Research laboratories and small device makers handle 2-inch wafers in batches. They store them, carry them between benches and rinse them, and every touch on a wafer's face risks a scratch or a particle. They need a 25-slot carrier for 2-inch wafers that takes single wafers from tweezers or a vacuum wand. The user must also be able to move a whole batch into an empty carrier of the same kind, by hand and without touching the wafers. The two must still go together when one is at 20 °C and the other is warm from a 60 °C rinse.

The carrier goes into the rinse tank with its wafers and must come out without pools of liquid. Gloved hands carry it; no machine indexes it. Hot oxidising baths are outside its use. It is inexpensive laboratory ware, replaced when scratched or stained, so cost matters a great deal. About 20,000 are needed a year.

| Subject | Target or limit |
|---|---|
| Wafers (SEMI M1) | 25, each 50.8 mm across, 0.28 mm thick, with a 15.9 mm flat |
| Pitch, as SEMI E1 for 3-inch wafers | 4.76 ± 0.05 mm; first to last 114.3 ± 0.25 mm, at 20 °C |
| Wafer load | Up to 100 g in all |
| Neighbouring wafers | Never touch, even when leaning |
| Wafer edges | At least 1.5 mm below the carrier's top edge and 3 mm above the bench |
| Batch transfer | Slots of both carriers within 0.5 mm of each other, at equal temperature |
| Room in the rinse tank | 175 × 65 mm, 70 mm high |
| Empty mass | At most 100 g |
| Temperature | 5 to 60 °C |
| Liquids | Deionised water, isopropanol, mild detergent, cold dilute acids and bases |

# The design

**What the wafers and the tank demand**

The load is small: 100 g of wafers is 1 N, or 0.04 N each. Strength under the wafers decides nothing. What matters is keeping 25 thin discs apart, letting water out, and resisting the hands that squeeze the carrier.

The tank settles the layout. Wafers lying flat in a column would need 24 × 4.76 = 114 mm of height, against 70 mm allowed, and water would stand on their faces. On edge in one row they need 114 mm of length and about 51 mm of height, and water runs off them. So the carrier is a long trough, open at the top and along the bottom. It measures 156 × 59 mm and is 59 mm high to the rim.

**One piece or several**

Two comb plates joined by end plates would be simple to make, but each joint would hold rinse water and add its own error to the slot positions. One piece has neither fault. Since no machine has to index the carrier, its ends can be plain closed walls that tie the sides together.

**Letting the wafer centre itself**

Each side wall runs down to a knee, turns inward at 36° from the level, then drops into a foot rail. The corner between the lower wall and the foot is rounded to 3.1 mm radius inside, and the wafer rests on these two roundings. It touches them about 48° from the vertical. That lies between the 36° slope and the upright foot, so the edge meets a smooth curve.

A round wafer then sits with its lowest point 5.8 mm above the bench and its top 2.4 mm below the rim. If its flat lands on one seat, it sinks about 1 mm and shifts about 0.8 mm sideways. The slot floors are 53.2 mm apart at the wafer's centre, 1.2 mm clear on each side, so it still does not wedge.

**Ribs between the wafers**

There are 26 ribs a side. Each is a solid V with 8° flanks, 6.4 mm deep at the top and about 7.6 mm at the knee. The slot floor is 1.5 mm wide at the knee and 2.0 mm at the top.

More flare would make loading easier but would let wafers lean further. It also runs out of rib: at 12° the flanks of a rib 7.3 mm deep and 3.1 mm thick at its root meet in a knife edge. At 8° a crest about 1 mm wide remains, with 0.4 mm edge radii.

A flat rib top would be a shelf for a badly aimed wafer. Each top is therefore a ridge with 60° sides, starting 0.8 mm below the rim and falling inward at 10°. It steers the edge into one slot or the other, unless the wafer lands almost exactly on the rounded crown.

**Moving the whole batch**

An empty carrier is rolled over about its long axis and set on the full one, rim to rim. The pair is turned over and the wafers slide across. Each carrier has two pins on one rim and two sockets on the other, so each locates its twin. The pin sizes and the 134.5 mm span follow SEMI E1.

A pin is 2.5 mm across and 3.6 mm high. Its socket is 3.0 mm wide and 5 mm deep. Both taper at 1°, so the play stays at 0.25 mm all round. The pin's 0.4 mm root radius makes it 3.3 mm wide at the rim, so the socket mouth is chamfered; otherwise the root would hold the rims apart.

Two round sockets would accept a difference in span of only 0.5 mm. A carrier 40 K warmer than its twin grows by 134.5 × 0.00015 × 40 = 0.8 mm. One socket is therefore a slot 5 mm long, which gives its pin 1 mm more room each way.

**Wall thickness against a squeezing hand**

A hand that pinches the sides at mid-length bends them mainly in the slot floors, where only the wall itself resists. Stiffness there follows the cube of thickness, so 2.4 mm is 1.7 times as stiff as 2.0 mm. At 3.0 mm the shell would gain about 26,000 mm² × 0.6 mm × 0.0009 g/mm³ = 14 g and reach the 100 g limit. I choose 2.4 mm.

Two fins inside each end wall, 20 mm apart, stiffen it. They reach 10 mm in from the outer face and help to keep fingers away from the end wafers.

**No pools**

The inside faces slope towards the bottom opening, which is about 36 mm wide between the feet. A gap 30 mm wide and 5 mm high under each end wall lets water escape on a flat surface. A blind socket would stay full, so a flute runs down the outside of the wall below each one and meets the outer part of its floor. The flute also cores out the socket post.

**Material and moulding**

Natural, unfilled polypropylene withstands the listed liquids and 60 °C at this light load, and has no pigment or filler to shed. PFA would also survive hot oxidising baths, but nobody asks for that and it costs far more.

Milling would cut most of a 156 × 59 × 63 mm block into chips, 20,000 times a year. Injection moulding in a single-cavity, two-plate mould suits the volume and the price.

The shape must then leave the tool without slides. A ribbed core draws out through the top and the cavity draws downward. The side walls lean in 1° towards the feet, the outside of the end walls 0.5°, and the rib crests lean outward 3° going up. The core shuts against the cavity at the bottom opening, well below the seats, so flash there cannot touch a wafer. The flat rim gives a stripper plate its bearing. The gate goes on an end wall, away from the slots.

The ribs are up to 3.3 mm thick at the root, more than the wall, and will sink slightly on the outside. Coring them from outside with 1.2 mm skins would leave grooves under 1 mm wide, which are hard to rinse. I accept the sink.

**From mould to bag**

There are no bought parts and nothing is joined. The carrier is ejected, its gate is trimmed, and it cools on a flat plate. It is checked for flash, short ribs and rocking. The pitch is gauged and a wafer is tried in the first, middle and last slots. A sample is mated with a second carrier. Then the carriers are washed, dried and bagged.

**Check against the brief**

| Target | Verdict |
|---|---|
| 25 wafers of 50.8 mm | Met: 25 slots, 53.2 mm across at the wafer's centre |
| Tweezers or vacuum wand | To be tested: 4.5 mm free between upright wafers, less where they lean |
| Pitch and row length | Nominally 4.76 and 114.24 mm at 20 °C; the row is 0.7 mm longer at 60 °C. To be tested: ±0.25 mm allows only ±0.2% variation in shrinkage |
| 100 g of wafers | Met; 1 N shared by 25 wafers with two contact points each |
| Neighbours never touch | To be tested; estimated gap at worst lean 0.1 mm |
| Wafer edges | Bench side met: 4.8 mm with a flat on a seat, against 3 mm. Top side open: 2.4 mm below the rim, against 1.5 mm, but the end walls dip 2.5 mm between the fins, to about the level of the wafers' tops. Unless the buyer exempts these dips, they must be at most 0.9 mm deep |
| Transfer within 0.5 mm | 0.25 mm by design; moulded pairs to be tested |
| Warm carrier on a cool one | Fits at nominal sizes for 40 K: 0.3 mm of the 0.5 mm play across, and 0.8 mm of the 1.4 mm that this leaves along the row. Not shown for moulded sizes: ±0.2% in shrinkage can add 54.2 mm × 0.4% = 0.2 mm across and use up the play, so the sockets must be widened |
| Tank room | Met: 156 × 59 × 62.6 mm with pins |
| Mass | Met: 86 g, calculated |
| 5 to 60 °C | Load is trivial; warping to be tested |
| Liquids and draining | Suitable resin, no closed pockets; residue to be tested |
| Cost | Not costed; tool and part prices at 20,000 a year are needed before release |

The weak spots are known:

- **Pinching:** at mid-side, an estimated 17 to 20 N brings the wall against centred wafers, and about a third of that if a flat has let one shift. The carrier must be held by its ends, but nothing on it ensures this. The sides still need stiffening, such as a rail outside the rim, unless the buyer agrees to handling by the ends only.
- **Pins:** one yields at about 13 N sideways on its tip (1.53 mm³ × 30 MPa ÷ 3.6 mm), and at less when warm. Turning a pair loads them with one carrier and its batch, 1.8 N at most; knocks are still to be tested.
- **Warm transfer:** a warm carrier fits a cool one at nominal sizes, but their far slots do not line up fully. The user should let both reach the same temperature before turning them over.
- **Machines:** the plain ends do not fit indexers made for H-bar cassettes.

design.py (build123d, millimetres) builds the pieces and their assembly, and ends with product, the parts list, where each made piece names the folder of its shop programs. Its other words: bodies: what moves as one, the first standing still; order: each copy with the way it comes from, and how far; carries: the load of its use; yearly: how many are made in a year; spec: the ratings, loads, sizes and flows of such a product.

FILE: design.py
"""25-slot carrier for 2-inch wafers: one moulding in natural polypropylene."""
from math import radians, tan

from build123d import *


# Shell; longer than the 143 of a SEMI E1 process cassette, with closed ends in place of an H-bar
length, width, height = 156, 59, 59
wall = 2.4  # under the rim; the sides stay off the wafers up to a pinch of about 18 N
rim_chamfer = 0.5  # inside, over the slots
root_r = 0.6  # where ribs, fins and posts meet the wall
side_draft, end_draft = 1, 0.5  # the end walls take side_draft inside, so they thicken downward
corner_r, inner_corner_r = 1.2, 0.5
knee_z, knee_r = 18.5, 5  # where the side wall turns inward
seat_angle = 36  # of the lower wall, from the level
foot_span, foot_root_r, sole_r = 41, 0.7, 0.5

# Gaps in the end walls: width, depth, slope of the sides
relief_w, relief_h, relief_angle = 17, 2.5, 45  # in the rim, between the fins
drain_w, drain_h, drain_angle = 30, 5, 80  # between the feet
gap_r = 2

# Slots for SEMI M1 wafers; pitch and floor follow the 3-inch carrier of SEMI E1, which has no 2-inch size
wafer_d = 50.8
slots, pitch = 25, 4.76
floor_w = 1.5  # of a slot, from the knee down; the ribs' draft widens it to 1.7 at the wafer's centre, 2 at the top
flank_angle = 8  # so little flare that leaning wafers stay apart
rib_edge_r, rib_knee_r = 0.4, 5  # the edges of a rib, and the blend of its flanks at the knee
rib_draft = 0.38  # with the wall's lean, the flanks have over 0.5 degrees
rib_drop, rib_lead = 0.8, 10  # a rib starts under the rim, and its top slopes inward at this angle
ridge_angle = 60  # the top is a ridge, whose sides are this steep and steer a wafer into a slot
crest_setback, crest_draft = 0.3, 3  # a rib's crest starts just behind the foot's inner face and leans outward
sink = wall / 2  # how far ribs and fins reach into the wall

# Fins that stiffen the end walls
fin_span, fin_reach, fin_t, fin_r = 20, 10, 1.5, 0.5

# Transfer pins and sockets: SEMI E1 sizes and span, with the rows set to this carrier's width
pin_span, post_y = 134.5, width / 2 - wall
pin_post_d, socket_post_w, post_draft = 3.6, 4.8, 0.5
pin_d, pin_h, pin_tip_r, pin_root_r = 2.5, 3.6, 0.7, 0.4
notch_d = 3  # half round, from each socket out through the rim
socket_w, socket_depth, socket_chamfer = 3, 5, 0.4  # closed all round under the notch
socket_stretch = 2  # one is a hole, the other so much longer along the row, for shrinkage and heat
sockets = [(-pin_span / 2, socket_stretch), (pin_span / 2, 0)]
flute_w, flute_r = 2.4, 1  # outside, under each socket: drains it and cores out its post

standing = (Align.CENTER, Align.CENTER, Align.MIN)


def side_points(inset):
    """Rim, knee, seat and sole of one side, as (y, z), at a depth under its outer face."""
    lean = tan(radians(side_draft))
    knee_y = width / 2 - (height - knee_z) * lean
    seat_z = knee_z - (knee_y - foot_span / 2) * tan(radians(seat_angle))
    rise = inset * tan(radians(45 - seat_angle / 2))
    return [Vector(width / 2 - inset, height),
            Vector(knee_y - inset, knee_z + rise),
            Vector(foot_span / 2 - inset, seat_z + rise),
            Vector(foot_span / 2 - inset - (seat_z + rise) * lean, 0)]


def hull(inset, edge_r, lean):
    """The stepped block that the shell's outer or inner face encloses, its ends leaning in."""
    points = side_points(inset)
    _, knee, seat, _ = points
    with BuildPart() as block:
        with BuildSketch(Plane.YZ) as section:
            Polygon(*[(-p.X, p.Y) for p in points], *reversed(points), align=None)
            for bend, r in ((knee, knee_r - inset), (seat, foot_root_r + inset)):
                fillet(section.vertices().filter_by_position(Axis.Y, bend.Y - 0.1, bend.Y + 0.1), r)
        extrude(amount=length / 2 - inset, both=True)
        draft(block.faces().filter_by(Axis.X), Plane.XY.offset(height), -lean)
        left, *_, right = block.faces().sort_by(Axis.X)
        fillet([e for end in (left, right) for e in end.edges().sort_by(Axis.Z)[1:-1]], edge_r)
    return block.part


def gap(w, h, angle, run):
    """A bar along the carrier that cuts the same gap in both end walls."""
    with BuildPart() as bar:
        with BuildSketch(Plane.YZ) as section:
            Trapezoid(w, h, angle, align=(Align.CENTER, Align.MIN))
            fillet(section.vertices().group_by(Axis.Y)[-1], gap_r)
        extrude(amount=run / 2, both=True)
    return bar.part


def relief(run):
    """The bar that lowers the rim between the fins."""
    return Location((0, 0, height), (180, 0, 0)) * gap(relief_w, relief_h, relief_angle, run)


def outer_form():
    """The outside of the carrier, solid."""
    with BuildPart() as form:
        add(hull(0, corner_r, end_draft))
        fillet(form.edges().group_by(Axis.Z)[0], sole_r)
        add([relief(length), gap(drain_w, drain_h, drain_angle, length)], mode=Mode.SUBTRACT)
        with BuildSketch(Plane.XY.offset(height - socket_depth)):
            for x, stretch in sockets:
                with Locations((x, width / 2)):
                    RectangleRounded(flute_w + stretch, 2 * wall, flute_r)
        extrude(amount=-height, taper=-post_draft, mode=Mode.SUBTRACT)
    return form.part


def rib():
    """One V-shaped divider: down the side wall, then inward along the lower wall to the seat."""
    rim, _, seat, _ = (Vector(0, p.X, p.Y) for p in side_points(wall))
    _, knee, _, _ = (Vector(0, p.X, p.Y) for p in side_points(0))
    upright = (-side_draft, height, rib_draft)
    sloping = (seat_angle - 90, -knee_z, 0)
    back_w = pitch - floor_w + 2 * wall * tan(radians(flank_angle))
    ridge = Location(rim - (0, 0, rib_drop), (rib_lead, 0, 0))
    with BuildPart() as divider:
        for tilt, run, taper in (upright, sloping):
            with BuildSketch(Plane(knee).rotated((tilt, 0, 0))):
                Trapezoid(back_w, knee.Y - seat.Y, 90 - flank_angle, rotation=180, align=(Align.CENTER, Align.MIN))
            extrude(amount=run, taper=taper)
        split(bisect_by=Plane(seat + (0, crest_setback, 0)).rotated((90 - crest_draft, 0, 0)), keep=Keep.BOTTOM)
        add(hull(wall - sink, corner_r, end_draft), mode=Mode.INTERSECT)
        fillet([e for e in divider.edges().filter_by(Axis.X, reverse=True) if e.is_interior], rib_knee_r)
        for slope in (-ridge_angle, ridge_angle):
            split(bisect_by=Plane(ridge * Rot(0, slope, 0)), keep=Keep.BOTTOM)
        back = divider.faces().filter_by(lambda f: f.normal_at().Y > 0)
        fillet(divider.edges() - back.edges(), rib_edge_r)
    return divider.part


def fin():
    """One stiffener of an end wall, hanging from the level of the rim."""
    with BuildPart() as blade:
        Box(fin_reach - sink, fin_t, height, align=(Align.CENTER, Align.CENTER, Align.MAX))
        draft(blade.faces().filter_by(Axis.Z, reverse=True), Plane.XY, end_draft)
        fillet(blade.edges().group_by(Axis.Z)[1], fin_r)
    return blade.part


def stiffeners():
    """Two posts on each side wall and two fins on each end wall, flush outside."""
    with BuildPart() as uprights:
        with BuildSketch(Plane.XY.offset(height)):
            for x, stretch in sockets:
                with Locations((x, post_y)):
                    SlotOverall(socket_post_w + stretch, socket_post_w)
                with Locations((x, -post_y)):
                    Circle(pin_post_d / 2)
        extrude(amount=-height, taper=-post_draft)
        with Locations((0, 0, height)), GridLocations(length - fin_reach - sink, fin_span, 2, 2):
            add(fin())
        add(outer_form(), mode=Mode.INTERSECT)
    return uprights.part


def pin():
    """One transfer pin, with a rounded tip that finds its socket."""
    with BuildPart() as peg:
        Cone(pin_d / 2, pin_d / 2 - pin_h * tan(radians(side_draft)), pin_h, align=standing)
        fillet(peg.edges().sort_by(Axis.Z)[-1], pin_tip_r)
    return peg.part


def socket(stretch):
    """The room for a pin, hanging from the rim, with its chamfered mouth and its notch."""
    with BuildPart() as room:
        for flare, depth, taper in ((0, socket_depth, side_draft), (2 * socket_chamfer, 2 * socket_chamfer, 45)):
            with BuildSketch(-Plane.XY):
                SlotOverall(socket_w + flare + stretch, socket_w + flare)
            extrude(amount=depth, taper=taper)
        Cylinder(notch_d / 2, 2 * wall, rotation=(-90, 0, 0), align=standing)
    return room.part


def make_carrier():
    divider = rib()
    with BuildPart() as carrier:
        # Shell, open at the top and between the feet; wafers rest on the rounded tops of the feet
        add(outer_form())
        add(hull(wall, inner_corner_r, side_draft), mode=Mode.SUBTRACT)
        add(stiffeners())
        fillet(carrier.edges(Select.NEW), root_r)

        # Pins on the near rim and sockets opposite, which hold an upturned carrier along and across
        with Locations((0, -post_y, height)), GridLocations(pin_span, 0, 2, 1):
            add(pin())
        fillet(carrier.edges(Select.LAST).group_by(Axis.Z)[0], pin_root_r)
        for x, stretch in sockets:
            with Locations((x, post_y, height)):
                add(socket(stretch), mode=Mode.SUBTRACT)

        # A row of ribs on each side, under a chamfered rim
        with BuildSketch(Plane.XY.offset(height)):
            Rectangle((slots + 1) * pitch, width - 2 * (wall - rim_chamfer))
        extrude(amount=-wall, taper=45, mode=Mode.SUBTRACT)
        with GridLocations(pitch, 0, slots + 1, 1):
            add([divider, divider.rotate(Axis.Z, 180)])
        fillet(carrier.edges(Select.NEW), root_r)
    return carrier.part


if __name__ == "__main__":
    carrier = make_carrier()
    assembly = Compound(children=[
        Location((0, 0, 0)) * carrier,  # Carrier-1
    ])

product = {
    "name": "25-slot 2-inch wafer carrier",
    "yearly": 20000,
    "pieces": {"Carrier": {"folder": "carrier", "material": "PP", "finish": "translucent white plastic"}},
    "bodies": {"carrier": ["Carrier-1"]},
    "order": [{"put": ["Carrier-1"]}],
    "carries": [{"on": ["Carrier-1"], "newtons": 1}],  # 25 sapphire or GaAs wafers; silicon weighs a third
    "spec": {
        "size": [length, width, height + pin_h],
        "grams": 86,
        "wafer": wafer_d,
        "mates": [["Carrier-1", f"wafer slots {wafer_d}"]],  # for the wafers; there is no H-bar datum, and slot 1 is 20.9 from the end
        "wetted": ["Carrier-1"],
        "meets": ["DI water", "IPA"],
        "range_c": [5, 60],
    },
}
